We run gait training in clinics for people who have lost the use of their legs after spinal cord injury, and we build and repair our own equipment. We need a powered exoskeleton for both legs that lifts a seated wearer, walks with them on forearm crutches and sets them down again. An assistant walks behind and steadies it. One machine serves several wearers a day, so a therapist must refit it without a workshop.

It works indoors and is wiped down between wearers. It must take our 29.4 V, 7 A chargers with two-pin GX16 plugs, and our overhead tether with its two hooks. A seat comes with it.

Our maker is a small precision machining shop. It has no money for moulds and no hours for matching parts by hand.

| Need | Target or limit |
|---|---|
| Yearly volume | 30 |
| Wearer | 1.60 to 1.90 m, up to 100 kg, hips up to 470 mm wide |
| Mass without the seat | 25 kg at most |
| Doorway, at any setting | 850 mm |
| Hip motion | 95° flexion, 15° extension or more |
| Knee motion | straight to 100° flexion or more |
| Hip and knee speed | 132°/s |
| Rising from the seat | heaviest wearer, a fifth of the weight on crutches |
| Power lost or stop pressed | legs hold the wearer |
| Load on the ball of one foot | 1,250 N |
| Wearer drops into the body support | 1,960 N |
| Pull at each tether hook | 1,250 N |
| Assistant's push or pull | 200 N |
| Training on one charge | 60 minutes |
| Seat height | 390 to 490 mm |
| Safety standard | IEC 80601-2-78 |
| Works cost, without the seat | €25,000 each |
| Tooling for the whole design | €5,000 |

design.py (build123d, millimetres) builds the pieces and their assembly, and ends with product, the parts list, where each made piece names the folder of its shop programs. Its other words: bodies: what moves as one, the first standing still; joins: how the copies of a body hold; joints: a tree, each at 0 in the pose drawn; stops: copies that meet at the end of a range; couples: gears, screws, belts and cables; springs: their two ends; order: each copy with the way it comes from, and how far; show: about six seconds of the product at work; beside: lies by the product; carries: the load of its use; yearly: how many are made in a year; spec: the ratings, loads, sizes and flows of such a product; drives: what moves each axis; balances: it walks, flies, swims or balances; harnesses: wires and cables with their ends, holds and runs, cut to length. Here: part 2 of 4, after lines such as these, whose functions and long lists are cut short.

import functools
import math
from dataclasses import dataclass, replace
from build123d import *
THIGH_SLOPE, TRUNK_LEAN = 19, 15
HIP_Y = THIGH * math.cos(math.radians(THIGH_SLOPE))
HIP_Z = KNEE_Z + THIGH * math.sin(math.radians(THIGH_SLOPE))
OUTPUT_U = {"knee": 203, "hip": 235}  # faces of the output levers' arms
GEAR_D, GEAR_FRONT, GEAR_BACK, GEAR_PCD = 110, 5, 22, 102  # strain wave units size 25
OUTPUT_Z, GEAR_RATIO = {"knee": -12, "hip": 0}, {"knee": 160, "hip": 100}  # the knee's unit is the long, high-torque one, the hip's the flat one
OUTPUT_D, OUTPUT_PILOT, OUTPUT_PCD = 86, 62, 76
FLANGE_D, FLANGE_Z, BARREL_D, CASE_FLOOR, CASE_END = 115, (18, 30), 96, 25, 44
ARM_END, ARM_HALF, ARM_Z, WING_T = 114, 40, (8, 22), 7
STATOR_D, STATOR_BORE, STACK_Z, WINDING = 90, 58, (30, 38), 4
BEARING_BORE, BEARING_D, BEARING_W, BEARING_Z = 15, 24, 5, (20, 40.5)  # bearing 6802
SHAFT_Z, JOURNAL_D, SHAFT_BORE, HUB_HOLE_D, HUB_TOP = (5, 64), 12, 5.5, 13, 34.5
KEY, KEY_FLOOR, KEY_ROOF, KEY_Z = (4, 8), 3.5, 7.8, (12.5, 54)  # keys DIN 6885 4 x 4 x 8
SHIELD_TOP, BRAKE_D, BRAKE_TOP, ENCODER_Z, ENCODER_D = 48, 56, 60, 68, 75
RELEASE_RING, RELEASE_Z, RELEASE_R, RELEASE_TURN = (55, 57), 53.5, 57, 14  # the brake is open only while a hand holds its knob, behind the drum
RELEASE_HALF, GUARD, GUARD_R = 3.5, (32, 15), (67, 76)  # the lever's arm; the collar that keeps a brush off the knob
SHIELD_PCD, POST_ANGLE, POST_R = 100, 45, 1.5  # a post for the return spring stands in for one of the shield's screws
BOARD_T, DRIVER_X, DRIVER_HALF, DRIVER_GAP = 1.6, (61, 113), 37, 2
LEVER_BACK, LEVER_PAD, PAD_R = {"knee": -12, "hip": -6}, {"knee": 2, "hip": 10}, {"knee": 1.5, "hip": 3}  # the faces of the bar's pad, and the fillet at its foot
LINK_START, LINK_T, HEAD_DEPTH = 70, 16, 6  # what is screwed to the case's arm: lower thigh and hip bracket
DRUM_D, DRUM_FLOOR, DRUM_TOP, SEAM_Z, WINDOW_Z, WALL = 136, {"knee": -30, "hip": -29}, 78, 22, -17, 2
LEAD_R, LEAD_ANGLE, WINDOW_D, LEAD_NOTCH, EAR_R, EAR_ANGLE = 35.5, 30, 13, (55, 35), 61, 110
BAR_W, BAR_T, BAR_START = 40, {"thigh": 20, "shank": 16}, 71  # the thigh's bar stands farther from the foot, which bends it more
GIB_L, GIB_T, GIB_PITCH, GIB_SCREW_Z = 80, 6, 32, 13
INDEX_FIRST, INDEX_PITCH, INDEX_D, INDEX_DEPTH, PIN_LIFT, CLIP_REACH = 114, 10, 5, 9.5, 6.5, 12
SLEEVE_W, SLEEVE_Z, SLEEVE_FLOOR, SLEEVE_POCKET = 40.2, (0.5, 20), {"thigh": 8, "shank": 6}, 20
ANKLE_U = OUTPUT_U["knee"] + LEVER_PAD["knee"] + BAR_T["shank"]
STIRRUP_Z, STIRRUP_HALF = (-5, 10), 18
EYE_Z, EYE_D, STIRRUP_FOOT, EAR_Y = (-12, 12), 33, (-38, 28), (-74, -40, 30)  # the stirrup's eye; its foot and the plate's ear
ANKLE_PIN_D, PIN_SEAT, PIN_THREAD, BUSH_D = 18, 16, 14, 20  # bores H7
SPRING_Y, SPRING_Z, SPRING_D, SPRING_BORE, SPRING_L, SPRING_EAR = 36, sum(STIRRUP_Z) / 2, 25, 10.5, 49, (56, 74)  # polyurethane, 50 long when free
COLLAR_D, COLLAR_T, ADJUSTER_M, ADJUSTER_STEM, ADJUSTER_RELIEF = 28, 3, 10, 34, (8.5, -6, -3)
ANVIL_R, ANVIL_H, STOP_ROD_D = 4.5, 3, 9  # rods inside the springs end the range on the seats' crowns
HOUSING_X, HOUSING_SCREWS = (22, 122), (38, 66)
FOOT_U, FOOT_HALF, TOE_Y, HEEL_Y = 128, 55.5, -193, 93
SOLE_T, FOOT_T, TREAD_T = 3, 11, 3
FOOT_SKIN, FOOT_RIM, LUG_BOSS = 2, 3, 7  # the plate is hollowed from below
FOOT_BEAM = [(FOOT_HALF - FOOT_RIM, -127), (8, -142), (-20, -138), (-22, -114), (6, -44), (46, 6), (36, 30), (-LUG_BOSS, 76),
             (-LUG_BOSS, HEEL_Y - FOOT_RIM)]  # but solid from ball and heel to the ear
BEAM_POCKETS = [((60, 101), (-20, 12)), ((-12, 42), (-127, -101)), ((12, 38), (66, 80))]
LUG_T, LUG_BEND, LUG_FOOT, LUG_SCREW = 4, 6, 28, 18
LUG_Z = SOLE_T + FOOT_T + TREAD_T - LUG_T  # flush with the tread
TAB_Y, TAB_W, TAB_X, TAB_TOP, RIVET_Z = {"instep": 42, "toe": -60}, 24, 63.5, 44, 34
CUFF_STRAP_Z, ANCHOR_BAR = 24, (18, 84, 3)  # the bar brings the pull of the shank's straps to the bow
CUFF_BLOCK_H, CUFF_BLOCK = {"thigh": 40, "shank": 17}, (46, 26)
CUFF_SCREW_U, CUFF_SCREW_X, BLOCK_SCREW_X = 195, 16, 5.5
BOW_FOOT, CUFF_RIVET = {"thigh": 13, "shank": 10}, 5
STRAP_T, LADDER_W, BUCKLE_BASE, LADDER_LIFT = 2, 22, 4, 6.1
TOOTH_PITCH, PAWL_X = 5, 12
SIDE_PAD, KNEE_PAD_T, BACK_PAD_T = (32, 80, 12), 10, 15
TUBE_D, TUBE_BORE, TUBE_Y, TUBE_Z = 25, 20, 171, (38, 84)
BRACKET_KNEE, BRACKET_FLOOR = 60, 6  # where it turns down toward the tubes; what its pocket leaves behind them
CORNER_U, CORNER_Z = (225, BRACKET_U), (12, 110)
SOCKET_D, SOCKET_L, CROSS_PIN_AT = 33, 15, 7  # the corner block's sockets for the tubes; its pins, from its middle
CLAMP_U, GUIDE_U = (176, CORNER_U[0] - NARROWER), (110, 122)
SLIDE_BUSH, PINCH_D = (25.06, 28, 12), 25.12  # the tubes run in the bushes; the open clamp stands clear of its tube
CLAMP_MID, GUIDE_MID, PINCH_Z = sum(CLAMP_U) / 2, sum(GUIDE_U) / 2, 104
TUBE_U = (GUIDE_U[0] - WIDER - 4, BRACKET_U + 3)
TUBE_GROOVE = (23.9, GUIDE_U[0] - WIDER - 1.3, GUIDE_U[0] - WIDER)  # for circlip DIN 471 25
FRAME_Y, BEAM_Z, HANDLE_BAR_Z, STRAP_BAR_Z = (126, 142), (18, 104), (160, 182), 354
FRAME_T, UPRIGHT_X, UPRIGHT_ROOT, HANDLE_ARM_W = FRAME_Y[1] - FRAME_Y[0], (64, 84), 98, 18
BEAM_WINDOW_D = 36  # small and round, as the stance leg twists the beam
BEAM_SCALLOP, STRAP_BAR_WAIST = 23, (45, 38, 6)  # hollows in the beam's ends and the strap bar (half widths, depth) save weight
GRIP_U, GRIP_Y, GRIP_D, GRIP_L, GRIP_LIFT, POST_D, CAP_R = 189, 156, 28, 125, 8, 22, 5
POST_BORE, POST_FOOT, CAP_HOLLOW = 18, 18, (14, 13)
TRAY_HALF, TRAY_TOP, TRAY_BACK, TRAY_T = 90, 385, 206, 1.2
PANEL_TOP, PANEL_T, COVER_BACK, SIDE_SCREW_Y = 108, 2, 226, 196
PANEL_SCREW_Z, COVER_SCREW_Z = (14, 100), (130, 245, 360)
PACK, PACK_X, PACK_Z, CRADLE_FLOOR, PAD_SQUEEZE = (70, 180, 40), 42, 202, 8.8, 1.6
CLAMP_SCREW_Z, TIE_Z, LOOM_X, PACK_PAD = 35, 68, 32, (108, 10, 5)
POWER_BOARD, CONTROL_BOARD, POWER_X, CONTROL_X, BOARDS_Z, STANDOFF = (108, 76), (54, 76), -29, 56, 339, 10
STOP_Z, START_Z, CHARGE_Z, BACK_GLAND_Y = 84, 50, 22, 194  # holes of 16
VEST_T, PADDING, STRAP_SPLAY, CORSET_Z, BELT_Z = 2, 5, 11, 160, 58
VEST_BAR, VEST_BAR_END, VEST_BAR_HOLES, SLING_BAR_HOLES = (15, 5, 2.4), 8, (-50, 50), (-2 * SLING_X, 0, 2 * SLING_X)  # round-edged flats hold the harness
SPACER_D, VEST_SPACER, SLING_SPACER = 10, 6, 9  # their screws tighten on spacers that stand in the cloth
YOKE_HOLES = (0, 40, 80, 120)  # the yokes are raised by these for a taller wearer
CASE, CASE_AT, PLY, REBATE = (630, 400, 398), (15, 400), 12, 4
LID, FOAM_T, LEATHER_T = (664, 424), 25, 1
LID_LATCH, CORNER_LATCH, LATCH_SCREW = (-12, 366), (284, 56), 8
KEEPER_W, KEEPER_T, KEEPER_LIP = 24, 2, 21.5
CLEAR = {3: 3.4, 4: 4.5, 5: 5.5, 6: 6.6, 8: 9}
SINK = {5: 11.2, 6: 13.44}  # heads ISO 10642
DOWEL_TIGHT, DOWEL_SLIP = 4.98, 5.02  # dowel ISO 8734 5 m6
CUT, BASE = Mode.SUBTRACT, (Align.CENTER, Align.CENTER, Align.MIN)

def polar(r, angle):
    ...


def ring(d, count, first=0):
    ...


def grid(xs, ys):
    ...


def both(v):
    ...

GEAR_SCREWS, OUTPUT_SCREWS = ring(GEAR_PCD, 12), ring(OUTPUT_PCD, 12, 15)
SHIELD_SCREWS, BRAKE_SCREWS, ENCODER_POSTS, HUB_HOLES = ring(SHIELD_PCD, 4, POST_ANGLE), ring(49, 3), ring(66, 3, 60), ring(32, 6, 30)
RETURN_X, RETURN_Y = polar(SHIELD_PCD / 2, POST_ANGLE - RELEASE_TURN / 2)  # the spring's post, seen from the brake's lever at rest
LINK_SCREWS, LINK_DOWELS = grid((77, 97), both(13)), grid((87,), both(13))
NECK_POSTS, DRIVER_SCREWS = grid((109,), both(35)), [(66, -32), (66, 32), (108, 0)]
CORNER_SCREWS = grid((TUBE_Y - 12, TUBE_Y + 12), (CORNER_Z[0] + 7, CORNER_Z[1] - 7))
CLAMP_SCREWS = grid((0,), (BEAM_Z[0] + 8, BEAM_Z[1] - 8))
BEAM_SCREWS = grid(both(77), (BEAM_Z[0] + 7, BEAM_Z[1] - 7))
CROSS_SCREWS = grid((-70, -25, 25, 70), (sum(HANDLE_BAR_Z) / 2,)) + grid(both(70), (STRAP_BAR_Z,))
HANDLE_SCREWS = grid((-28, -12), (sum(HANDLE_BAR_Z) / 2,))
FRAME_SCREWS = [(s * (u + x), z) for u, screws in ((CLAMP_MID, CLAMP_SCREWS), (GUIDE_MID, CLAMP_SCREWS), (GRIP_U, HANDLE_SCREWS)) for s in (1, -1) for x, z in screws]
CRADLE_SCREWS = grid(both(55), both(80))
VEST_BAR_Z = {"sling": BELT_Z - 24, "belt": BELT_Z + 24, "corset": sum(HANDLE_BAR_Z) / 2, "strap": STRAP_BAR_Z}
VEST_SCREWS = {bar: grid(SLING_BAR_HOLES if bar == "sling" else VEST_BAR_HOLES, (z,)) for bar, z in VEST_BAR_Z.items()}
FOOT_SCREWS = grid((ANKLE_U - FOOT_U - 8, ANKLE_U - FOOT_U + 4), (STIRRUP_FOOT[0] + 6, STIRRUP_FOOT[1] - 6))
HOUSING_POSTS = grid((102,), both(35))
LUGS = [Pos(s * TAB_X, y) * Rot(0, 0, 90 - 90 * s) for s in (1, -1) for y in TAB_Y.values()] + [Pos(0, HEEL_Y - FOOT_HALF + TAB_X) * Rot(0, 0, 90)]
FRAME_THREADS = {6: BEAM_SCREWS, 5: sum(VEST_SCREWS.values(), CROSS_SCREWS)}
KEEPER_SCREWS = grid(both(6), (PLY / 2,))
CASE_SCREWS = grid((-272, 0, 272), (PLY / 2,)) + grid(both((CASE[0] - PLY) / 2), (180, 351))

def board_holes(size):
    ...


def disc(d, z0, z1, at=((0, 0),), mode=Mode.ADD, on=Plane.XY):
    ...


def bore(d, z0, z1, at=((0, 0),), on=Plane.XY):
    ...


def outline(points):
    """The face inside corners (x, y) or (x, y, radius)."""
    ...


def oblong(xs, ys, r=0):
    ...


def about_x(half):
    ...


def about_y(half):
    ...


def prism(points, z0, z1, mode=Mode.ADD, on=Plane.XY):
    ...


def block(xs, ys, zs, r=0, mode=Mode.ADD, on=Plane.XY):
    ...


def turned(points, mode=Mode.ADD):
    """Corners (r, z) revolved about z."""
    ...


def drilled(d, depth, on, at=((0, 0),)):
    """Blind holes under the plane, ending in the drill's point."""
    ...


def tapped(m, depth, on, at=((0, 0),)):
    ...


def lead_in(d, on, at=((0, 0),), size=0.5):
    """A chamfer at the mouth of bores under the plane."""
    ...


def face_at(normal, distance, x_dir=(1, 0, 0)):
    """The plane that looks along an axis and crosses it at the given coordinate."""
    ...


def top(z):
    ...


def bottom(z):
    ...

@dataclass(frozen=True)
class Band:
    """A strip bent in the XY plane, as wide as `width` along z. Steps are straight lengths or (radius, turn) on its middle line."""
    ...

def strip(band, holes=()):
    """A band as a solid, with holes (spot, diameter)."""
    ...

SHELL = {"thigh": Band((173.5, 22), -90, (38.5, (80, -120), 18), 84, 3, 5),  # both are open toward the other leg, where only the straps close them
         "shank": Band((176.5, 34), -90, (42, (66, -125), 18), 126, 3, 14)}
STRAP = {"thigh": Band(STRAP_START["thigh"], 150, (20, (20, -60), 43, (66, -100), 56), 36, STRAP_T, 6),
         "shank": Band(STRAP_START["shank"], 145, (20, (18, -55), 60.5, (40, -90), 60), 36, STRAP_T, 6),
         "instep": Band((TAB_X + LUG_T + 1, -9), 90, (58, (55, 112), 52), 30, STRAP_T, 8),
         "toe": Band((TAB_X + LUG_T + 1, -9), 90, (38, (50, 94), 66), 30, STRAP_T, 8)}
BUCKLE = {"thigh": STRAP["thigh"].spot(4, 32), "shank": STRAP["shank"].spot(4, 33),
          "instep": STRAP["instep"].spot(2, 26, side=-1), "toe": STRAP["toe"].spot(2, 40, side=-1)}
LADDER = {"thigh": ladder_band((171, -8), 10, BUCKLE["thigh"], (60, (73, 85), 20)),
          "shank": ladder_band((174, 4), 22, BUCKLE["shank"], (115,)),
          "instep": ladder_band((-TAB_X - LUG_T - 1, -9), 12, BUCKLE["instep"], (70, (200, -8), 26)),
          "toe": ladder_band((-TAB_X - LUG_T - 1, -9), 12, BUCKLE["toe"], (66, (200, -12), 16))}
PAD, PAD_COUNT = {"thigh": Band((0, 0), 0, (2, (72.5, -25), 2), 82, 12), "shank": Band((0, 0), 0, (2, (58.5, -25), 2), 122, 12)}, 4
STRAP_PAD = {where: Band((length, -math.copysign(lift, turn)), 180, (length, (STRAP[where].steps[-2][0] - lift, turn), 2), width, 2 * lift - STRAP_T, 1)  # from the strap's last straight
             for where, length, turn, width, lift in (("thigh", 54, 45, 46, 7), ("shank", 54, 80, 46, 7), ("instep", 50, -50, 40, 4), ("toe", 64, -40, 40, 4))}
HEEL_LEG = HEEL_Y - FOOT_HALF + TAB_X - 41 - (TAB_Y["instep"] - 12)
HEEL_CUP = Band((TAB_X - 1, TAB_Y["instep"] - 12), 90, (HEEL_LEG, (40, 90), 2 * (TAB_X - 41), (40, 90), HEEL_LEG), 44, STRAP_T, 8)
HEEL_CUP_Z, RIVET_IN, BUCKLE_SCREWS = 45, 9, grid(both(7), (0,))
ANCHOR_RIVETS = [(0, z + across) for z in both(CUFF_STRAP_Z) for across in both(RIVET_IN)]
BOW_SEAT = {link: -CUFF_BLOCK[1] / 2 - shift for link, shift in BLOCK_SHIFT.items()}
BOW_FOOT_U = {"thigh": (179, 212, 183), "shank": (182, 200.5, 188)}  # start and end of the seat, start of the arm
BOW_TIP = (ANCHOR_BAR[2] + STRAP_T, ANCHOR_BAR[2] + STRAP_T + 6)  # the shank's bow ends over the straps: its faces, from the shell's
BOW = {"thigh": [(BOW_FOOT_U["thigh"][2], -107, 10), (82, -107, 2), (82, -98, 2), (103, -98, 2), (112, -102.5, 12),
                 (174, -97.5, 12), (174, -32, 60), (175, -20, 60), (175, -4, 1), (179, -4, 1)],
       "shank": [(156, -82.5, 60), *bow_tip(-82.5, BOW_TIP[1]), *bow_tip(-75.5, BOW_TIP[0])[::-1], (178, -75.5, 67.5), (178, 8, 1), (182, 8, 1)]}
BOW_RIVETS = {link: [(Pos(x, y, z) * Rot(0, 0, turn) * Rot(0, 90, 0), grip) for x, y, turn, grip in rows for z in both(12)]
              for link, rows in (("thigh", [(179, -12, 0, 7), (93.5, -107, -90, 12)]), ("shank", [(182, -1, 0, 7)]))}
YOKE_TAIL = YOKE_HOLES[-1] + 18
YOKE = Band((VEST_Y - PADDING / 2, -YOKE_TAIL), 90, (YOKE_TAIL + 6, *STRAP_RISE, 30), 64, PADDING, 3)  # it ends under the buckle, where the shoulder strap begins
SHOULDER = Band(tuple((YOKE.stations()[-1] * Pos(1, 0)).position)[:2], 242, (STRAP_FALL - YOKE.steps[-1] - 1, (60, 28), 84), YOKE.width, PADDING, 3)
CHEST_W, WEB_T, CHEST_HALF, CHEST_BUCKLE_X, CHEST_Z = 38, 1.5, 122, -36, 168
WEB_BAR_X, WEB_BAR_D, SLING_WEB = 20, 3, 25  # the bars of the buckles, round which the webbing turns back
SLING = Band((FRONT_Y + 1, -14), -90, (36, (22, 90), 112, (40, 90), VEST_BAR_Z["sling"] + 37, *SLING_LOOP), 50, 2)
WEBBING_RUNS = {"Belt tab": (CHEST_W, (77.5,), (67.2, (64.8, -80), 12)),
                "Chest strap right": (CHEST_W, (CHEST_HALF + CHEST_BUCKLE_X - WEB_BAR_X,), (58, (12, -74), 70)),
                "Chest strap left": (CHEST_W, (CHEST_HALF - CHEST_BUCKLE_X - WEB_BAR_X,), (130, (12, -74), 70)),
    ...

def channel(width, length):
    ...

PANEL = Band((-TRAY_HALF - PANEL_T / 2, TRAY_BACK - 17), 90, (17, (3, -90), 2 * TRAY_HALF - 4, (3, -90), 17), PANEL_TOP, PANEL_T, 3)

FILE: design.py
def make_adjuster(angle):
    """The two set the springs' preload and the angle at which the foot rests; the rod meets the seat when the ankle has turned by that angle."""
    r, end = STOP_ROD_D / 2, round(SPRING_L - polar(SPRING_Y + ANVIL_R, angle)[1] - polar(ANVIL_H, angle)[0] - 0.05, 1)
    stem, tip, pilot = ADJUSTER_M / 2, -ADJUSTER_STEM, SPRING_BORE / 2 - 0.1
    with BuildPart() as p:
        turned([(0, tip), (stem - 0.8, tip), (stem, tip + 0.8), (stem, -COLLAR_T), (COLLAR_D / 2, -COLLAR_T), (COLLAR_D / 2, 0), (pilot, 0), (pilot, 4), (r, 8),
                (r, end - 0.5), (r - 0.5, end), (0, end)])
        turned(oblong((ADJUSTER_RELIEF[0] / 2, stem + 1), ADJUSTER_RELIEF[1:]), CUT)
        block(both(0.75), both(stem + 1), (tip, tip + 2), mode=CUT)  # screwdriver slot
    return p.part


def make_ankle_spring():
    return make_ring(SPRING_BORE, SPRING_D, 0, SPRING_L)


def make_ankle_housing(outer):
    """The outer half is screwed to the shank, the inner half to the outer."""
    rows = [(HOUSING_X[0], 54, -21.5, 26), (38, 54, -23, 30), (70, 52, -24, 30), (104, 49, -22, 30), (HOUSING_X[1] - 5, 47, -20.5, 29)]  # x, half depth, inner and outer face

    def sections(wall):
        return [Plane.YZ.offset(x) * outline(oblong(both(half - wall), (z0 + wall, z1 - wall), 11 - wall)) for x, half, z0, z1 in rows]

    x, half, z0, z1 = rows[-1]
    with BuildPart() as p:
        loft(sections(0))
        loft(sections(2), mode=CUT)
        with BuildPart() as lid:
            block(both(half), (z0, z1), (x, HOUSING_X[1]), 11, on=Plane.YZ)
            fillet(lid.edges().group_by(Axis.X)[-1], 4)
        block(both(SLEEVE_W / 2 + 0.5), (-BAR_T["shank"] - 0.6, SLEEVE_Z[1] + 0.3), (HOUSING_X[0], HOUSING_X[1]), 0.5, CUT, Plane.YZ)
        split(bisect_by=Plane.XY, keep=Keep.TOP if outer else Keep.BOTTOM)
        if outer:
            at = grid(HOUSING_SCREWS, (0,))
            disc(13, SLEEVE_Z[1], 29, at)
            bore(8.4, SLEEVE_Z[1] + 6, 33, at)
            bore(CLEAR[4], SLEEVE_Z[1], 33, at)
            disc(9.4, 0, 29, HOUSING_POSTS)
            bore(4, 0, 7, HOUSING_POSTS)  # heat-set inserts M3
        else:
            disc(9.4, -21, 0, HOUSING_POSTS)
            bore(6.4, -30, -5, HOUSING_POSTS)
            bore(CLEAR[3], -5, 0, HOUSING_POSTS)
    return p.part


def footprint(more=0):
    w = FOOT_HALF + more
    return [(-w, HEEL_Y + more, 38), (-w, TOE_Y - more, 44), (w, TOE_Y - more, 56), (w, HEEL_Y + more, 38)]


def foot_outline(s, more=0):
    """With the ear under the stirrup."""
    w, tip = FOOT_HALF + more, ANKLE_U + STIRRUP_Z[1] + 2 - FOOT_U
    points = footprint(more)[:3] + [(w, EAR_Y[0], 18), (tip, EAR_Y[1], 4), (tip, EAR_Y[2], 4), (36, HEEL_Y + more, 38)]
    return [(s * x, y, r) for x, y, r in points]


def make_foot_plate(s):
    heel, *toes, _ = [(x, y, r - FOOT_RIM) for x, y, r in footprint(-FOOT_RIM)]
    boss = about_x([(heel[0], LUG_BOSS, 5.5), (LUG_SCREW + LUG_BOSS - TAB_X, LUG_BOSS, LUG_BOSS - 1)])
    bosses = [(x, tab + y, r) for tab in TAB_Y.values() for x, y, r in boss]
    with BuildPart() as p:
        prism(foot_outline(s), 0, FOOT_T)
        prism([(s * x, y, r) for x, y, r in [heel, *bosses, *toes] + [(x, y, 5.5) for x, y in FOOT_BEAM]], 0, FOOT_T - FOOT_SKIN, CUT)
        for xs, ys in BEAM_POCKETS:
            block(sorted(s * x for x in xs), ys, (0, FOOT_T - FOOT_SKIN), 5.5, CUT)
        for lug in LUGS:
            block((-LUG_FOOT - 0.5, 6), both(TAB_W / 2 + 0.2), (FOOT_T + TREAD_T - LUG_T, FOOT_T), 5.5, CUT, Plane(lug))
            bore(5, 0, FOOT_T, [(-LUG_SCREW, 0)], Plane(lug))
        at = [(s * x, y) for x, y in FOOT_SCREWS]
        bore(CLEAR[5], 0, FOOT_T, at)
        lead_in(CLEAR[5], bottom(0), [(x, -y) for x, y in at], (SINK[5] - CLEAR[5]) / 2)
    return p.part


def make_strap_lug():
    """x outward from the inner face of its upright, z up from its seat."""
    band = Band((-LUG_FOOT, LUG_T / 2), 0, (LUG_FOOT - LUG_BEND, (LUG_BEND + LUG_T / 2, 90), TAB_TOP - LUG_Z - LUG_T - LUG_BEND), TAB_W, LUG_T, 6)
    with BuildPart() as p:
        add(Rot(90, 0, 0) * strip(band))
        bore(4.2, 0, LUG_T, [(0, RIVET_Z - LUG_Z)], Plane.YZ)
        bore(CLEAR[5], 0, LUG_T, [(-LUG_SCREW, 0)])
        lead_in(CLEAR[5], top(LUG_T), [(-LUG_SCREW, 0)], (SINK[5] - CLEAR[5]) / 2)
    return p.part


def make_sole():
    with BuildPart() as p:
        prism(foot_outline(1, 7.5), 0, SOLE_T)
    return p.part


def make_tread():
    with BuildPart() as p:
        prism(footprint(-0.5), 0, TREAD_T)
        for y in range(-145, 60, 50):
            block(both(47 if min(abs(y - tab) for tab in TAB_Y.values()) > 20 else 29), (y - 8, y + 8), (0, TREAD_T), 8, CUT)
        for lug in LUGS:
            block((-LUG_FOOT - 0.5, 6), both(TAB_W / 2 + 0.5), (0, TREAD_T), 5.5, CUT, Plane(lug))
    return p.part


def make_heel_cup():
    return strip(HEEL_CUP, [(HEEL_CUP.spot(step, along, RIVET_Z - HEEL_CUP_Z), 4.2) for step, along in ((0, 12), (2, TAB_X - 41), (4, HEEL_LEG - 12))])


# ---------------------------------------------------------------- cuffs
def make_cuff_block(link):
    """Stands on the link's inner face at z = 0."""
    h, foot = CUFF_BLOCK_H[link], OUTPUT_U["knee"] + (ARM_Z[1] if link == "thigh" else LEVER_PAD["knee"])
    with BuildPart() as p:
        block(both(CUFF_BLOCK[0] / 2), both(CUFF_BLOCK[1] / 2), (0, h), 3)
        bore(CLEAR[6], 0, h, grid(both(BLOCK_SCREW_X), (0,)))
        block(both(11), both(9), (11, h), 5.5, CUT)
        if link == "thigh":
            bore(12, *both(CUFF_BLOCK[0]), [(0, 18.5)], Plane.YZ)
        bore(6 if link == "thigh" else CLEAR[6], -20, 20, grid(both(CUFF_SCREW_X), (foot - CUFF_SCREW_U,)), Plane.XZ)
    return p.part


def make_bow(link):
    """Drawn to the back of its block: on the shank from the front, on the thigh from behind, clear of the loom."""
    (u0, u1, arm), seat, foot = BOW_FOOT_U[link], BOW_SEAT[link], BOW_FOOT[link]
    with BuildPart() as p:
        prism([(u0, seat, 5.5), (u1, seat, 1), (u1, seat - foot, 2), (arm, seat - foot, 6), *BOW[link]], *both(CUFF_BLOCK[0] / 2))
        bore(CLEAR[6] if link == "thigh" else 6, -seat, foot - seat, grid((CUFF_SCREW_U,), both(CUFF_SCREW_X)), Plane.XZ)
        for at, grip in BOW_RIVETS[link]:
            bore(CUFF_RIVET + 0.2, -grip, 0, on=Plane(at))
        if link == "shank":
            bore(CUFF_RIVET + 0.2, *BOW_TIP, ANCHOR_RIVETS, Plane(SHELL[link].spot(2, RIVET_IN)))
    return p.part


def make_anchor_bar():
    with BuildPart() as p:
        block(both(ANCHOR_BAR[0] / 2), both(ANCHOR_BAR[1] / 2), (0, ANCHOR_BAR[2]), 3)
        bore(CUFF_RIVET + 0.2, 0, ANCHOR_BAR[2], ANCHOR_RIVETS)
    return p.part


def anchors(where):
    """The rivets' diameter, and their places (along, across) on the strap and on the ladder."""
    if where in SHELL:
        return CUFF_RIVET, grid((RIVET_IN,), both(RIVET_IN)), grid((RIVET_IN, RIVET_IN + 13), (0,))
    return 4, [(RIVET_IN, 0)], [(RIVET_IN, 0)]


def make_shell(link):
    d, *rivets = anchors(link)
    ends = [(band.spot(0, along, z + across), STRAP_T + ANCHOR_BAR[2] + SHELL[link].thick)
            for band, places in zip((STRAP[link], LADDER[link]), rivets) for along, across in places for z in both(CUFF_STRAP_Z)]
    with BuildPart() as p:
        add(strip(SHELL[link]))
        for at, grip in BOW_RIVETS[link] + ends:
            bore(d + 0.2, -grip - 1, 0, on=Plane(at))
    return p.part


def make_pad(link):
    return strip(PAD[link])


def make_side_pad():
    return make_slab(*SIDE_PAD, 5)


def make_knee_pad():
    with BuildPart() as p:
        disc(DRUM_D - 12, 0, KNEE_PAD_T)
        bore(12, 0, KNEE_PAD_T, [polar(EAR_R, 0)])  # clears the cover's screw
    return p.part


def make_strap(where):
    d, rivets, _ = anchors(where)
    return strip(STRAP[where], [(STRAP[where].spot(0, *at), d + 0.2) for at in rivets] + [(BUCKLE[where] * Pos(*at), CLEAR[4]) for at in BUCKLE_SCREWS])


def make_strap_pad(where):
    """Lines the strap over the leg or the shoe; the heads of the buckle's screws lie deep in its holes."""
    buckle = STRAP[where].stations()[-2].inverse() * BUCKLE[where]
    return strip(STRAP_PAD[where], [(buckle * Pos(x, y, -STRAP_T), 9) for x, y in BUCKLE_SCREWS])


def make_ladder(where):
    """A tooth's ramp looks toward the free tip; its square flank looks toward the rivet, and one of them bears on the buckle's pawl."""
    band, (d, _, rivets) = LADDER[where], anchors(where)
    out = -math.copysign(1, band.steps[1][1])
    tooth, teeth = outline([(0, out * 0.5), (3.6, out * 0.5), (3.6, out * 1.2), (0, out * 2.4)]), []
    along = (band.stations()[2].inverse() * BUCKLE[where] * Pos(PAWL_X, 0)).position.X % TOOTH_PITCH
    for here, step in list(zip(band.stations(), band.steps))[2:]:
        length = math.radians(abs(step[1])) * step[0] if isinstance(step, tuple) else step
        while along < length:
            teeth.append(here * band.advance(step, along / length) * tooth)
            along += TOOTH_PITCH
        along -= length
    with BuildPart() as p:
        add(strip(band, [(band.spot(0, *at), d + 0.2) for at in rivets]))
        extrude(teeth[:-1], LADDER_W / 2 - 1.5, dir=(0, 0, 1), both=True)
    return p.part


def make_ratchet_buckle():
    with BuildPart() as p:
        block(both(20), both(13.5), (0, 9), 2)
        block(both(30), both(LADDER_W / 2 + 0.3), (BUCKLE_BASE, 9), mode=CUT)
        with BuildPart() as lever:
            prism(about_x([(-25, 10, 4), (-8, 15, 40), (10, 15, 40), (25, 12, 5)]), 8.5, 12.5)
            fillet(lever.edges().group_by(Axis.Z)[-1], 1.5)
            prism(about_x([(-3, 6, 2), (14, 9, 2)]), 8, 13, CUT)
            block((-20, -15), both(5), (8, 13), 1.5, CUT)
            block((18, 21.5), both(7), (8, 13), 1.5, CUT)
            for s in (1, -1):
                prism([(-14, s * 8), (-5, s * 8), (-5, s * 11.5)], 8, 13, CUT)
        disc(3, -14.5, 14.5, [(-8, 9.5)], on=Plane.XZ)
        prism([(PAWL_X + x, LADDER_LIFT + z) for x, z in ((0, 0.3), (1, 0.3), (5.5, 2), (5.5, 4), (0, 4))], *both(9.5), on=Plane.XZ)  # the holding pawl
        bore(4, 0, BUCKLE_BASE, BUCKLE_SCREWS)
    return p.part


# ---------------------------------------------------------------- pelvis and back
def make_hip_bracket(hand):
    """A solid bar, as the stance leg twists it. In the hip drive's frame: x up the trunk, and backward on the side of y away from hand."""
    def back(points):
        return [(z, -hand * y, *r) for y, z, *r in points]

    z0, z1, front, rear, (low, high) = ARM_Z[1], ARM_Z[1] + LINK_T, TUBE_Y - 18, TUBE_Y + 18, CORNER_Z
    with BuildPart() as p:
        prism(back([(-20, LINK_START, 3), (-20, ARM_END, 8), (BRACKET_KNEE, ARM_END, 60), (front, 86, 8), (front, high, 5), (rear, high, 5), (rear, low, 5),
                    (front, low, 5), (front, 40, 14), (BRACKET_KNEE - 6, LINK_START, 60)]), z0, z1)
        for ends in ((low, low + 13), (high - 13, high)):
            prism(back(oblong((front, rear), ends)), z1 - HEAD_DEPTH, z1, CUT)
        bore(CLEAR[6], z0, z1, LINK_SCREWS + back(CORNER_SCREWS))
        bore(10.5, z1 - HEAD_DEPTH, z1, LINK_SCREWS)
        bore(DOWEL_SLIP, z0, z1, LINK_DOWELS)
        prism(back(oblong((TUBE_Y - 6, rear - 4), (low + 16, high - 16), 5.5)), z0 + BRACKET_FLOOR, z1, CUT)
        tapped(3, 7.5, bottom(z0), [(x, -y) for x, y in NECK_POSTS if y * hand < 0])
        bore(TUBE_D + 0.1, z0, z0 + 3.2, back(grid((TUBE_Y,), TUBE_Z)))  # the tubes' ends are the pilots
    return p.part


def make_corner_block():
    """x backward, y up the trunk, z along the tubes from the block's middle; it serves both sides."""
    half = (CORNER_U[1] - CORNER_U[0]) / 2
    with BuildPart() as p:
        block(both(18), CORNER_Z, (SOCKET_L - half, half), 5)
        disc(SOCKET_D, -half, half, grid((0,), TUBE_Z))
        bore(TUBE_D, -half, half, grid((0,), TUBE_Z))
        lead_in(TUBE_D, bottom(-half), [(0, -z) for z in TUBE_Z])
        bore(6, SOCKET_L - half, half, [(y - TUBE_Y, z) for y, z in CORNER_SCREWS])
        bore(DOWEL_TIGHT, -20, 20, grid(TUBE_Z, (CROSS_PIN_AT,)), Plane.YZ)  # cross pins
    return p.part


def make_slide_tube():
    r = TUBE_D / 2 - 0.02
    with BuildPart() as p:
        turned([(TUBE_BORE / 2, TUBE_U[0]), (r - 0.8, TUBE_U[0]), (r, TUBE_U[0] + 0.8), (r, TUBE_U[1] - 0.8), (r - 0.8, TUBE_U[1]), (TUBE_BORE / 2, TUBE_U[1])])
        turned(oblong((TUBE_GROOVE[0] / 2, TUBE_D), TUBE_GROOVE[1:]), CUT)
        bore(DOWEL_SLIP, -20, 20, [(0, sum(CORNER_U) / 2 + CROSS_PIN_AT)], Plane.YZ)
    return p.part


def tube_seats(half, diameters):
    """What clamp and guide block share: the two bores, the window between them and the threads in the foot."""
    foot, (low, high) = FRAME_Y[1] - TUBE_Y, TUBE_Z
    prism([(-10, high - 17, 8), (11, high - 17, 5.5), (11, low + 17, 5.5), (-10, low + 17, 8), (foot + 5, low - 4, 5.5), (foot + 5, high + 4, 5.5)], -half, half, CUT)
    for d, z in zip(diameters, TUBE_Z):
        bore(d, -half, half, [(0, z)])
        lead_in(d, top(half), [(0, z)])
        lead_in(d, bottom(-half), [(0, -z)])
    tapped(6, 11.5, face_at((-1, 0, 0), foot, (0, 0, 1)), CLAMP_SCREWS)


def make_clamp_block():
    """x backward from the tubes, y up the trunk, z along the tubes; the upper bore is slit and pinched."""
    half, foot, high = (CLAMP_U[1] - CLAMP_U[0]) / 2, FRAME_Y[1] - TUBE_Y, TUBE_Z[1]
    with BuildPart() as p:
        prism([(foot, BEAM_Z[0] + 1), (17, BEAM_Z[0] + 1, 16), (17, high + 7, 10), (10, high + 12, 5.5), (10, PINCH_Z + 8, 2), (-12, PINCH_Z + 8, 2),
               (-12, BEAM_Z[1] - 1, 5.5), (foot, BEAM_Z[1] - 1)], -half, half)
        tube_seats(half, (SLIDE_BUSH[1], PINCH_D))
        block(both(1), (high, PINCH_Z + 10), both(half), mode=CUT)
        bore(CLEAR[6], 0, 12, [(PINCH_Z, 0)], Plane.YZ)
        bore(6, -30, 0, [(PINCH_Z, 0)], Plane.YZ)
    return p.part


def make_guide_block():
    half, foot = (GUIDE_U[1] - GUIDE_U[0]) / 2, FRAME_Y[1] - TUBE_Y
    with BuildPart() as p:
        prism([(foot, BEAM_Z[0] + 1), (17, BEAM_Z[0] + 1, 16), (17, BEAM_Z[1] - 1, 16), (foot, BEAM_Z[1] - 1)], -half, half)
        tube_seats(half, (SLIDE_BUSH[1], SLIDE_BUSH[1]))
    return p.part


def make_back_frame():
    """Pelvic beam, uprights, handle arm and strap bar. Like all that lies on the back: x across, y up the trunk, z backward."""
    (inner, outer), (z0, z1), (z2, z3) = UPRIGHT_X, BEAM_Z, HANDLE_BAR_Z
    end, mid, (under, over) = CLAMP_U[1], (z0 + z1) / 2, ((z2 + z3 + w) / 2 for w in both(HANDLE_ARM_W))
    crown, (mouth, floor, dip) = STRAP_BAR_Z + 8, STRAP_BAR_WAIST
    with BuildPart() as p:
        prism(about_y([(end, z0, 5), (end, TUBE_Z[0], 10), (end - BEAM_SCALLOP, mid, 20), (end, TUBE_Z[1], 10), (end, z1, 5), (UPRIGHT_ROOT, z1, 15),
                       (outer, under, 15), (GRIP_U, under, 5), (GRIP_U, over, 5), (outer, over, 15),
                       (inner + 14, crown, 8), (mouth, crown, 10), (floor, crown - dip, 10)]), 0, FRAME_T)
        for zs in ((z1, z2 + 3), (z3 - 3, STRAP_BAR_Z - 8)):
            block(both(inner), zs, (0, FRAME_T), 10, CUT)
        bore(BEAM_WINDOW_D, 0, FRAME_T, grid(both((GUIDE_MID + CLAMP_MID) / 2), (mid,)))
        bore(CLEAR[6], 0, FRAME_T, FRAME_SCREWS)
        lead_in(CLEAR[6], bottom(0), [(x, -z) for x, z in FRAME_SCREWS], (SINK[6] - CLEAR[6]) / 2)
        for m, at in FRAME_THREADS.items():
            bore(m, 0, FRAME_T, at)
    return p.part


def make_handle_block():
    """x outward from the post, y backward, z along the post from the block's middle; it serves both sides."""
    half = (HANDLE_BAR_Z[1] - HANDLE_BAR_Z[0]) / 2
    with BuildPart() as p:
        prism([(-36, FRAME_Y[1], 1), (12, FRAME_Y[1], 10), (12, GRIP_Y + 12, 11), (-14, GRIP_Y + 12, 11), (-36, GRIP_Y + 3, 4)], -half, half)
        bore(CLEAR[8], -half, half, [(0, GRIP_Y)])
        tapped(6, 11.5, face_at((0, -1, 0), FRAME_Y[1]), [(x, 0) for x, _ in HANDLE_SCREWS])
    return p.part


def make_handle_post():
    r, h = POST_D / 2, GRIP_LIFT + GRIP_L
    with BuildPart() as p:
        turned([(4, 0), (r - 0.5, 0), (r, 0.5), (r, h - 1), (r - 1, h), (POST_BORE / 2, h), (POST_BORE / 2, POST_FOOT), (4, POST_FOOT - 3)])  # thread M8 in the foot
    return p.part


def make_handle_cap():
    r = POST_BORE / 2 - 0.05
    with BuildPart() as p:
        turned([(0, -10), (r - 0.6, -10), (r, -9.4), (r, 0), (12, 0), (12, 10, CAP_R), (0, 10)])
        drilled(*CAP_HOLLOW, bottom(-10))
    return p.part


def make_back_tray():
    width, gap = 2 * TRAY_HALF, 4 * TRAY_T + 2
    with BuildPart() as p:
        add(Pos(0, TRAY_TOP / 2) * Rot(90, 0, 0) * strip(channel(width, TRAY_TOP - gap)))
        add(Pos(0, TRAY_TOP / 2) * Rot(0, 0, 90) * Rot(90, 0, 0) * strip(channel(TRAY_TOP, width - gap)))
        block(both(66), (BEAM_Z[0] + 4, BEAM_Z[1] - 4), (0, TRAY_T), 10, CUT)  # the beam closes it; under the packs the floor is whole and shields the wearer
        bore(CLEAR[6], 0, TRAY_T, BEAM_SCREWS)
        bore(CLEAR[5], 0, TRAY_T, CROSS_SCREWS)
        bore(CLEAR[4], 0, TRAY_T, [(x, PACK_Z + y) for x, y in CRADLE_SCREWS])
        bore(4.2, 0, TRAY_T, [(x0 + x, BOARDS_Z + y) for x0, size in ((POWER_X, POWER_BOARD), (CONTROL_X, CONTROL_BOARD)) for x, y in board_holes(size)])  # standoffs M3
        bore(5.4, -width, width, grid(PANEL_SCREW_Z + COVER_SCREW_Z, (SIDE_SCREW_Y - FRAME_Y[1],)), Plane.YZ)  # clinch nuts M4
        for z, d in zip(TUBE_Z, (36, 27)):
            bore(d, -width, width, [(z, TUBE_Y - FRAME_Y[1])], Plane.YZ)
        for x in both(LOOM_X):
            block((x - 6.1, x + 6.1), (BACK_GLAND_Y - FRAME_Y[1] - 6.1, TRAY_BACK), (-10, 1), 6.1, CUT, Plane.XZ)  # open slots for the looms' glands M12
    return p.part

def make_button_panel():
    mid, leg = PANEL_TOP / 2, SIDE_SCREW_Y - PANEL.start[1]
    holes = [(PANEL.spot(2, TRAY_HALF - 2, z - mid), 16.2) for z in (STOP_Z, START_Z, CHARGE_Z)]
    return strip(PANEL, holes + [(PANEL.spot(step, along, z - mid), CLEAR[4]) for step, along in ((0, leg), (4, 17 - leg)) for z in PANEL_SCREW_Z])


def make_back_cover():
    rim, lid, crown = (y - FRAME_Y[1] for y in (PANEL.start[1], TRAY_BACK + 3, COVER_BACK))

    def skin(wall):
        xs, ys = both(TRAY_HALF + 2.3 - wall), (PANEL_TOP + 0.5 + wall, TRAY_TOP + 2.5 - wall)
        with BuildPart(mode=Mode.PRIVATE) as b:
            block(xs, ys, (rim - wall, lid), 7 - wall)
            loft([top(lid) * outline(oblong(xs, ys, 7 - wall)), top(crown - wall) * outline(oblong(both(xs[1] - 20), (ys[0] + 12, ys[1] - 16), 18 - wall))])
            fillet(b.edges().group_by(Axis.Z)[-1], 8 - wall)
        return b.part

    with BuildPart() as p:
        add(skin(0))
        add(skin(WALL), mode=CUT)
        block(both(TRAY_HALF + 0.1), (PANEL_TOP, PANEL_TOP + 10), (rim, lid - 2.5), mode=CUT)  # open toward the button panel
        for y in range(316, 360, 8):
            block(both(40), (y, y + 3), (crown - 4, crown), 1.4, CUT)  # vents over the boards
        bore(CLEAR[4], -100, 100, grid(COVER_SCREW_Z, (SIDE_SCREW_Y - FRAME_Y[1],)), Plane.YZ)
    return p.part


def make_battery_cradle():
    w, l, h = PACK[0] / 2 + 0.3, PACK[1] / 2 + 0.3, CRADLE_FLOOR + PACK[2] + PACK_PAD[2] - PAD_SQUEEZE
    with BuildPart() as p:
        block(both(PACK_X + w + 2), both(l + 2), (0, CRADLE_FLOOR + 12), 5)
        block(both(PACK_X - w), both(CLAMP_SCREW_Z + 8), (0, h), 2)
        block(both(PACK_X - w - 2), both(CLAMP_SCREW_Z - 8), (0, h), 2, CUT)
        for x in both(PACK_X):
            block((x - w, x + w), both(l), (CRADLE_FLOOR, h), 3, CUT)
            block((x - w + 1, x + w - 1), both(l - 20), (0, h), 6, CUT)
            block(sorted(math.copysign(u, x) for u in (PACK_X - w + 1, PACK_X + 6)), both(l - 4), (0, h), 6, CUT)
        for ys in ((-l + 2, -CLAMP_SCREW_Z - 10), (CLAMP_SCREW_Z + 10, l - 2)):
            block(both(PACK_X - w - 2), ys, (0, h), 2, CUT)
        bore(5, 0, CRADLE_FLOOR - 1.2, CRADLE_SCREWS)  # heat-set inserts M4
        bore(5, h - 9, h, grid((0,), both(CLAMP_SCREW_Z)))
    return p.part


def make_battery_clamp():
    with BuildPart() as p:
        block(both(56), both(TIE_Z + 10), (0, 2), 8)
        for xs in ((-46, -12), (12, 46)):
            block(xs, both(TIE_Z - 12), (0, 2), 6, CUT)
        bore(CLEAR[4], 0, 2, grid((0,), both(CLAMP_SCREW_Z)))
        for x, y in grid([x + dx for x in (-LOOM_X, 0, LOOM_X) for dx in both(4)], both(TIE_Z)):
            block((x - 1.25, x + 1.25), (y - 3, y + 3), (0, 2), 1, CUT)  # bridges for cable ties
    return p.part


def make_board(size):
    with BuildPart() as p:
        block(both(size[0] / 2), both(size[1] / 2), (0, BOARD_T), 3)
        bore(3.2, 0, BOARD_T, board_holes(size))
    return p.part


# ---------------------------------------------------------------- harness
def make_vest_panel():
    with BuildPart() as p:
        prism(about_y([(50, -72, 30), (150, 8, 30), (142, 215, 40), (96, 285, 40), (80, 392, 20)]), 0, VEST_T)
        bore(SPACER_D, 0, VEST_T, sum(VEST_SCREWS.values(), []))
    return p.part


def make_back_pad():
    with BuildPart() as p:
        prism(about_y([(84, VEST_BAR_Z["sling"] + 11, 20), (84, 240, 60), (58, 338, 20)]), 0, BACK_PAD_T)
        for bar in ("belt", "corset"):
            block(both(VEST_BAR_HOLES[1] + VEST_BAR_END + 1), [VEST_BAR_Z[bar] + z for z in both(VEST_BAR[0] / 2 + 0.5)], (0, BACK_PAD_T), 2, CUT)
    return p.part


def make_vest_bar(holes):
    w, t, r = VEST_BAR
    with BuildPart() as p:
        block(both(w / 2), (0, t), both(holes[-1] + VEST_BAR_END), r, on=Plane.YZ)
        bore(CLEAR[5], 0, t, grid(holes, (0,)))
    return p.part


def make_belt(band, height, *bars):
    return strip(band, [(band.spot(4, band.steps[4] / 2 + x, z - height), SPACER_D) for bar in bars for x, z in VEST_SCREWS[bar]])


def make_shoulder_yoke():
    return strip(YOKE, [(YOKE.spot(0, YOKE_TAIL - drop), SPACER_D) for drop in YOKE_HOLES])


def make_shoulder_strap():
    return strip(SHOULDER)


def make_webbing(name):
    """Turned back round a buckle's bar at x = 0."""
    width, run, tail = WEBBING_RUNS[name]
    r, slope = (WEB_BAR_D + WEB_T) / 2 + 0.05, math.radians(20)
    fall = (r * (1 + math.cos(slope)) - 8 * (1 - math.cos(slope)) - WEB_T - 0.02) / math.sin(slope)
    far = Band((0, WEB_T / 2), 0, run, width, WEB_T).stations()[-1]
    inward = [(step[0], -step[1]) if isinstance(step, tuple) else step for step in run[::-1]]
    return strip(Band(tuple(far.position)[:2], far.orientation.Z + 180, (*inward, (r, -200), fall, (8, 20), *tail), width, WEB_T))


def web_bars(width, height):
    """Both ends of a buckle: the bar that the webbing turns round, and the bridge that pinches its tail under load."""
    for turn in (0, 180):
        on = Plane.XY.rotated((0, 0, turn))
        block((WEB_BAR_X - 5, WEB_BAR_X + 7), both(width / 2 + 0.2), (0, height), mode=CUT, on=on)
        block((WEB_BAR_X, WEB_BAR_X + 20), both(width / 2 + 0.2), (0, 2 * WEB_T + 0.3), mode=CUT, on=on)
        disc(WEB_BAR_D, *both(width / 2 + 1), [(WEB_BAR_X, WEB_T + WEB_BAR_D / 2 + 0.05)], on=Plane(on.location * Plane.XZ.location))


def make_sling_strap():
    return strip(SLING)


def make_shoulder_buckle():
    with BuildPart() as p:
        prism(about_x([(-31, 26, 5), (-10, 26, 3), (-4, 20, 3), (8, 20, 3), (14, 26, 3), (31, 26, 5)]), 0, 7)
        fillet(p.edges().group_by(Axis.Z)[-1], 1.5)
        web_bars(CHEST_W, 7)
        block((-9, -8), both(30), (5, 7), mode=CUT)
        disc(7, 7, 8.2, grid((4,), both(13)))
        disc(4, 7, 8.2, grid((-25,), both(22)))
    return p.part


def make_side_buckle(width, height):
    half = width / 2 + 4
    with BuildPart() as p:
        prism(about_x([(-32, half, 4), (-10, half, 2), (-6, half - 5, 3), (8, half - 5, 3), (12, half, 2), (32, half, 4)]), 0, height)
        fillet(p.edges().group_by(Axis.Z)[-1], 1.5)
        web_bars(width, height)
        block((-13, -12), both(30), (height - 2, height), mode=CUT)
    return p.part


# ---------------------------------------------------------------- seat case
def make_case_wall(front):
    w, h = CASE[0] / 2, CASE[2]
    with BuildPart() as p:
        block(both(w), (0, h), (0, PLY - REBATE))
        block(both(w - PLY), (PLY, h), (-REBATE, 0))
        bore(4, -REBATE, PLY, CASE_SCREWS)
        block([LID_LATCH[0] + x for x in both(KEEPER_W / 2 + 1)], (h - 5.5, h + 10), (-REBATE, PLY), 3.5, CUT)  # notch for the lid's keeper
        bore(2.5, -REBATE, PLY, [(x + dx, y) for x, y in [LID_LATCH] + [CORNER_LATCH] * front for dx in both(LATCH_SCREW)])
    return p.part


def make_case_side():
    w = CASE[1] / 2 - PLY + REBATE
    with BuildPart() as p:
        block(both(w), (0, CASE[2]), (0, PLY))
        block(both(w), (0, PLY), (0, REBATE), mode=CUT)
        block(both(55), (310, 342), (0, PLY), 15, CUT)  # hand hole
        for s in (1, -1):
            drilled(2.5, 19, face_at((s, 0, 0), s * w, (0, 1, 0)), [(y, s * PLY / 2) for _, y in CASE_SCREWS[-2:]])
    return p.part


def make_case_floor():
    w = CASE[1] / 2 - PLY + REBATE
    with BuildPart() as p:
        block(both(CASE[0] / 2 - PLY + REBATE), both(w), (0, PLY))
        for s in (1, -1):
            drilled(2.5, 19, face_at((0, s, 0), s * w), [(x, -s * PLY / 2) for x, _ in CASE_SCREWS[:3]])
    return p.part


def make_case_lid():
    with BuildPart() as p:
        block(both(LID[0] / 2 - 1), both(LID[1] / 2 - 1), (0, PLY), 29)
        block(both(CASE[0] / 2 - PLY - 0.5), both(CASE[1] / 2 - PLY - 0.5), (-6, 0), 6)  # drops between the walls
        bore(2.5, 0, PLY, [(-s * (LID_LATCH[0] + x), s * (CASE[1] / 2 - y)) for s in (1, -1) for x, y in KEEPER_SCREWS])
    return p.part


def make_cushion():
    with BuildPart() as p:
        block(both(LID[0] / 2 - 12), both(LID[1] / 2 - 12), (PLY, PLY + FOAM_T), 20)
    return p.part


def cushion_skin(wall):
    with BuildPart(mode=Mode.PRIVATE) as p:
        block(both(LID[0] / 2 - wall), both(LID[1] / 2 - wall), (0, PLY + FOAM_T + LEATHER_T - wall), 30 - wall)
        fillet(p.edges().group_by(Axis.Z)[-1], 24 - wall)
    return p.part


def make_cushion_cover():
    with BuildPart() as p:
        add(cushion_skin(0))
        add(cushion_skin(LEATHER_T), mode=CUT)
    return p.part


def make_lid_latch():
    with BuildPart() as p:
        block(both(13), (-50, 6), (0, 3), 3)
        block(both(13), (-24, -16), (3, 8))
        block(both(14), (-84, -16), (8, 10.5), 3)
        fillet(p.edges().group_by(Axis.Z)[-1], 1)
        with BuildPart():
            block(both(21), (-23, KEEPER_LIP + 3.5), (4, 7.5), 7)
            block(both(17.5), (-19.5, KEEPER_LIP), (4, 7.5), 3.5, CUT)
        bore(4, 0, 3, grid(both(LATCH_SCREW), (0,)))
    return p.part


def make_latch_keeper():
    """Screwed under the lid; in its latch's frame."""
    t, lip, rim = KEEPER_T, KEEPER_LIP, CASE[2] - LID_LATCH[1]
    with BuildPart() as p:
        prism([(rim, -PLY), (rim, t + 0.3, 2), (lip, t + 0.3), (lip, 7.7), (lip + 3, 7.7), (lip + 3, 7.7 + t), (lip - t, 7.7 + t, 2), (lip - t, 0.3, 2), (rim - t, 0.3), (rim - t, -PLY)],
              *both(KEEPER_W / 2), on=Plane.YZ)
        bore(4, -rim, t - rim, [(x, -y) for x, y in KEEPER_SCREWS], Plane.XZ)
    return p.part


def make_corner_latch():
    with BuildPart() as p:
        block(both(22), both(19), (0, 3), 3)
        for y in both(13):
            block(both(21), (y - 5, y + 5), (3, 8), 2)
        block((14, 19), both(9), (3, 10), 1)
        with Locations(Pos(-8, 0, 8.2)):
            Torus(12, 0.8)  # pull ring
        bore(4, 0, 3, grid(both(LATCH_SCREW), (0,)))
    return p.part


# ---------------------------------------------------------------- bought parts
def make_ring(bore_d, d, z0, z1):
    with BuildPart() as p:
        disc(d, z0, z1)
        if bore_d:
            bore(bore_d, z0, z1)
    return p.part


def make_bearing_ring(outer):
    mid = BEARING_W / 2
    race = [(8.85, 0), (8.85, mid - 0.5), (9.2, mid - 0.5), (9.2, mid + 0.5), (8.85, mid + 0.5), (8.85, BEARING_W)]
    if outer:
        race = [(r + 0.05, z if z in (0, BEARING_W) else z + math.copysign(0.03, z - mid)) for r, z in race]
    seat = (BEARING_D if outer else BEARING_BORE) / 2
    with BuildPart() as p:
        turned([*race, (seat, BEARING_W), (seat, 0)])
    return p.part


def make_gear_housing():
    with BuildPart() as p:
        turned([(OUTPUT_D / 2 + 0.05, GEAR_FRONT), (GEAR_D / 2, GEAR_FRONT), (GEAR_D / 2, GEAR_BACK - 0.5), (GEAR_D / 2 - 0.5, GEAR_BACK),
                (31.1, GEAR_BACK), (31.1, 14), (OUTPUT_D / 2 + 0.05, 14)])
        bore(CLEAR[4], GEAR_FRONT, GEAR_BACK, GEAR_SCREWS)
    return p.part


def make_gear_output(joint):
    face = OUTPUT_Z[joint]
    with BuildPart() as p:
        turned([(OUTPUT_PILOT / 2, face), (OUTPUT_D / 2, face), (OUTPUT_D / 2, 13.95), (31, 13.95), (31, 21), (30.4, 21), (30.4, face + 5), (12, face + 5),
                (12, face + 2.5), (OUTPUT_PILOT / 2, face + 2.5)])
        bore(4, face, face + 8, OUTPUT_SCREWS)
    return p.part


def make_wave_generator():
    with BuildPart() as p:
        turned([(JOURNAL_D / 2, 8), (11, 8), (11, 14), (30.3, 14), (30.3, 21), (18, 21), (18, 17), (JOURNAL_D / 2, 17)])
        block((0, KEY_ROOF), both(KEY[0] / 2), (8, 17), mode=CUT)
    return p.part


def make_stator():
    with BuildPart() as p:
        turned(oblong((STATOR_BORE / 2, STATOR_D / 2 - 0.02), STACK_Z))
        for k in range(18):
            block(both(4.8), (STACK_Z[0] - WINDING, STACK_Z[1] + WINDING), (31, 42), 3, on=Plane.YZ.rotated((0, 0, 20 * k + 10)))
    return p.part


def make_brake_body():
    with BuildPart() as p:
        turned([(10.5, SHIELD_TOP), (BRAKE_D / 2, SHIELD_TOP), (BRAKE_D / 2, BRAKE_TOP), (10.5, BRAKE_TOP), (10.5, 58.6), (21.5, 58.6), (21.5, 56.4), (10.5, 56.4)])
        turned(oblong((BRAKE_D / 2 - 1, BRAKE_D), (RELEASE_RING[0] - 0.05, RELEASE_RING[1] + 0.05)), CUT)
        bore(CLEAR[3], SHIELD_TOP, BRAKE_TOP, BRAKE_SCREWS)
    return p.part


def make_brake_lever():
    """The brake's cam ring: turned, it lifts the armature. It has no detent."""
    with BuildPart() as p:
        turned(oblong((BRAKE_D / 2 - 0.95, BRAKE_D / 2 + 1), RELEASE_RING))
        block((BRAKE_D / 2, RELEASE_R), both(RELEASE_HALF), RELEASE_RING)
        block((RELEASE_R - 8, RELEASE_R), both(RELEASE_HALF), (RELEASE_Z - 3.5, RELEASE_RING[1]))
        bore(1.5, *RELEASE_RING, [(RETURN_X, RELEASE_HALF - 1.75)])  # for the spring's hook
        bore(4, RELEASE_R - 7, RELEASE_R, [(0, RELEASE_Z)], Plane.YZ)
    return p.part


def make_spring_post():
    h = sum(RELEASE_RING) / 2 - SHIELD_TOP
    with BuildPart() as p:
        hexagon(5.5, 0, 3)
        disc(2 * POST_R, -10, h + 2)
        bore(1.5, *both(POST_R), [(0, h)], Plane.XZ)
    return p.part


def make_release_knob():
    with BuildPart() as p:
        turned([(0, -6), (2, -6), (2, 0), (3, 0), (3, 11.5), (6, 11.5), (6, 18, 1.5), (0, 18)])
    return p.part


def make_brake_disc():
    with BuildPart() as p:
        turned([(JOURNAL_D / 2, SHIELD_TOP + 1.5), (10, SHIELD_TOP + 1.5), (10, 56.5), (21, 56.5), (21, 58.5), (JOURNAL_D / 2, 58.5)])
        block((0, KEY_ROOF), both(KEY[0] / 2), (SHIELD_TOP, BRAKE_TOP), mode=CUT)
    return p.part


def make_key():
    with BuildPart() as p:
        block(both(KEY[0] / 2), both(KEY[1] / 2), (KEY_FLOOR, KEY_FLOOR + KEY[0]), KEY[0] / 2, on=Plane.YZ)
    return p.part


def make_circlip(groove, d, t):
    with BuildPart() as p:
        add(make_ring(groove, d, 0, t))
        block((-d, 0), both(1), (0, t), mode=CUT)
    return p.part


def make_o_ring(bore_d, cord):
    with BuildPart() as p:
        Torus((bore_d + cord) / 2, cord / 2)
    return p.part


def make_slab(x, y, z, r=0):
    with BuildPart() as p:
        block(both(x / 2), both(y / 2), (0, z), r)
    return p.part


def hexagon(af, z0, z1, mode=Mode.ADD):
    prism(ring(af / math.cos(math.pi / 6), 6), z0, z1, mode)


def make_nut(m, af, h):
    with BuildPart() as p:
        hexagon(af, 0, h)
        bore(m, 0, h)
    return p.part


def make_clinch_nut():
    with BuildPart() as p:
        turned([(2, -0.9), (2.7, -0.9), (2.7, 0), (3.95, 0), (3.95, 2), (2, 2)])
    return p.part


def make_encoder_post():
    h = ENCODER_Z - SHIELD_TOP
    with BuildPart() as p:
        hexagon(5.5, 0, h)
        disc(3, -4, 0)
        bore(3, h - 7, h)
    return p.part


def make_cap_screw(m, length):
    d, key = {3: (5.5, 2.5), 4: (7, 3), 5: (8.5, 4), 6: (10, 5), 8: (13, 6)}[m]
    with BuildPart() as p:
        turned([(0, -length), (m / 2, -length), (m / 2, 0), (d / 2, 0), (d / 2, 0.9 * m), (d / 2 - 0.1 * m, m), (0, m)])
        hexagon(key, 0.45 * m, m, CUT)
    return p.part


def make_button_screw(m, length):
    d, key = {3: (5.7, 2), 4: (7.6, 2.5), 5: (9.5, 3), 6: (10.5, 4), 8: (14, 5)}[m]
    with BuildPart() as p:
        turned([(0, -length), (m / 2, -length), (m / 2, 0), (d / 2, 0), (d / 2, 0.08 * m), (0.45 * d, 0.22 * m), (0.23 * d, 0.55 * m), (0, 0.55 * m)])
        hexagon(key, 0.15 * m, m, CUT)
    return p.part


def make_countersunk_screw(m, length):
    with BuildPart() as p:
        turned([(0, -length), (m / 2, -length), (m / 2, (m - SINK[m]) / 2), (SINK[m] / 2, 0), (0, 0)])
        hexagon(m - 2, -0.4 * m, 0, CUT)
    return p.part


def make_set_screw(m, length):
    with BuildPart() as p:
        turned([(0, -length), (0.38 * m, -length), (m / 2, 0.12 * m - length), (m / 2, 0), (0, 0)])
        hexagon(m / 2, -0.52 * m, 0, CUT)
    return p.part


def make_case_screw(length):
    with BuildPart() as p:
        turned([(0, -length), (0.35, -length), (1.75, 2.8 - length), (1.75, 0), (3.3, 0), (3.3, 1.7), (2.2, 2.9), (0, 2.9)])
    return p.part


def make_rivet(d, grip):
    with BuildPart() as p:
        turned([(0, -grip - 0.6 * d), (0.6 * d, -grip - 0.4 * d), (0.875 * d, -grip - 0.15), (d / 2, -grip), (d / 2, 0), (0.875 * d, 0), (0.6 * d, 0.4 * d), (0, 0.6 * d)])
    return p.part


def make_dowel(length):
    with BuildPart() as p:
        disc(5, 0, length)
        chamfer(p.edges().filter_by(GeomType.CIRCLE), 0.5)
    return p.part


def make_gland():
    with BuildPart() as p:
        turned([(0, -8), (6, -8), (6, 5.5), (8.35, 5.5), (8.35, 16), (6, 22), (0, 22)])
        hexagon(15, 0, 3.5)
        bore(7, -8, 22)
    return p.part


def make_lead_bush():
    r = WINDOW_D / 2
    with BuildPart() as p:
        turned([(5.5, CASE_END - 1.6), (r - 0.3, CASE_END - 1.6), (r + 0.4, CASE_END), (r - 0.05, CASE_END), (r - 0.05, SHIELD_TOP),
                (7.4, SHIELD_TOP), (7.4, SHIELD_TOP + 1.2), (5.5, SHIELD_TOP + 1.2, 1)])
        for turn in (0, 90):
            block(both(r + 1), both(0.6), (CASE_END - 2, SHIELD_TOP), mode=CUT, on=Plane.XY.rotated((0, 0, turn)))
    return p.part


def make_cable_clip():
    with BuildPart() as p:
        block(both(6), (-6, CLIP_REACH), (0, 1.5))
        disc(9, -6, 6, [(CLIP_REACH, 4.5)], on=Plane.YZ)
        bore(6, -6, 6, [(CLIP_REACH, 4.5)], Plane.YZ)
        bore(6.4, 0, 1.5)
    return p.part


def make_cam_lever():
    with BuildPart() as p:
        prism([(-8, 3, 6), (9, 3, 5), (14, 12, 8), (52, 9, 1), (52, 13, 1.5), (8, 19, 20), (-8, 19, 7)], -7, 7, on=Plane.XZ)
        disc(15, 0, 3.5)
        disc(6, -20, 0)
    return p.part


def make_plunger_body():
    with BuildPart() as p:
        disc(10, -GIB_T, 14)
        hexagon(12, 0, 5)
        bore(INDEX_D + 0.06, -GIB_T, 14)
        bore(7.1, 0, 2 + PIN_LIFT)
    return p.part


def make_plunger_pin():
    r = INDEX_D / 2
    with BuildPart() as p:
        turned([(0, -12), (r - 0.5, -12), (r, -11.5), (r, 0), (3.5, 0), (3.5, 2), (r, 2), (r, 14), (6, 14), (6, 19), (9, 21), (9, 26, 2), (0, 26)])
    return p.part


def make_ankle_bush():
    with BuildPart() as p:
        turned([(ANKLE_PIN_D / 2 + 0.015, -10.9), (BUSH_D / 2 + 0.025, -10.9), (BUSH_D / 2 + 0.025, 0), (13, 0), (13, 1), (ANKLE_PIN_D / 2 + 0.015, 1)])
    return p.part


def make_eye_bolt():
    with BuildPart() as p:
        turned([(0, -13), (4, -13), (4, 0), (10, 0), (10, 2), (5, 6), (0, 6)])
        with Locations(Pos(0, 0, 16) * Rot(90, 0, 0)):
            Torus(11, 3.5)
    return p.part


def make_panel_part(head_d, head_h, depth):
    """A button or socket for a hole of 16; the panel's face is z = 0."""
    with BuildPart() as p:
        disc(15, -depth, -10)
        disc(16, -10, 0)
        disc(19, 0, 2)
        if head_d > 19:
            turned([(0, 2), (7, 2), (7, head_h - 9), (head_d / 2, head_h - 8), (head_d / 2, head_h, 5), (0, head_h)])
        else:
            disc(head_d, 2, head_h)
    return p.part


# ---------------------------------------------------------------- where each copy goes, and in which order
PLACES, BODIES, JOINS, STANDARD = {}, {"right foot": []}, [], {}
JOINTS, COUPLES, DRIVES, STOPS, SPRINGS = [], [], [], [], []
SIDES = {"right": -1, "left": 1}
FLIP, UP, DOWN = Rot(180, 0, 0), (0, 0, 1), (0, 0, -1)
TRUNK = Pos(0, HIP_Y, HIP_Z) * Rot(TRUNK_LEAN, 0, 0)
SIDE_VIEW = Plane.YZ.location


def frame(origin, x_dir, z_dir):
    return Plane(origin, x_dir, z_dir).location


def back(y):
    """On the back at depth y: x across, y up the trunk, z backward."""
    return TRUNK * frame((0, y, 0), (-1, 0, 0), (0, 1, 0))


def point(place, *p):
    return [round(v, 3) for v in (place * Pos(*p or (0, 0, 0))).position]


def way(place, *v):
    return [round(c, 6) for c in (place * Pos(*v)).position - place.position]


def spots(place, points, z=0, turn=Location()):
    return [place * Pos(x, y, z) * turn for x, y in points]


def copy(piece, place, body):
    PLACES.setdefault(piece, []).append(place)
    BODIES.setdefault(body, []).append(name := f"{piece}-{len(PLACES[piece])}")
    return name
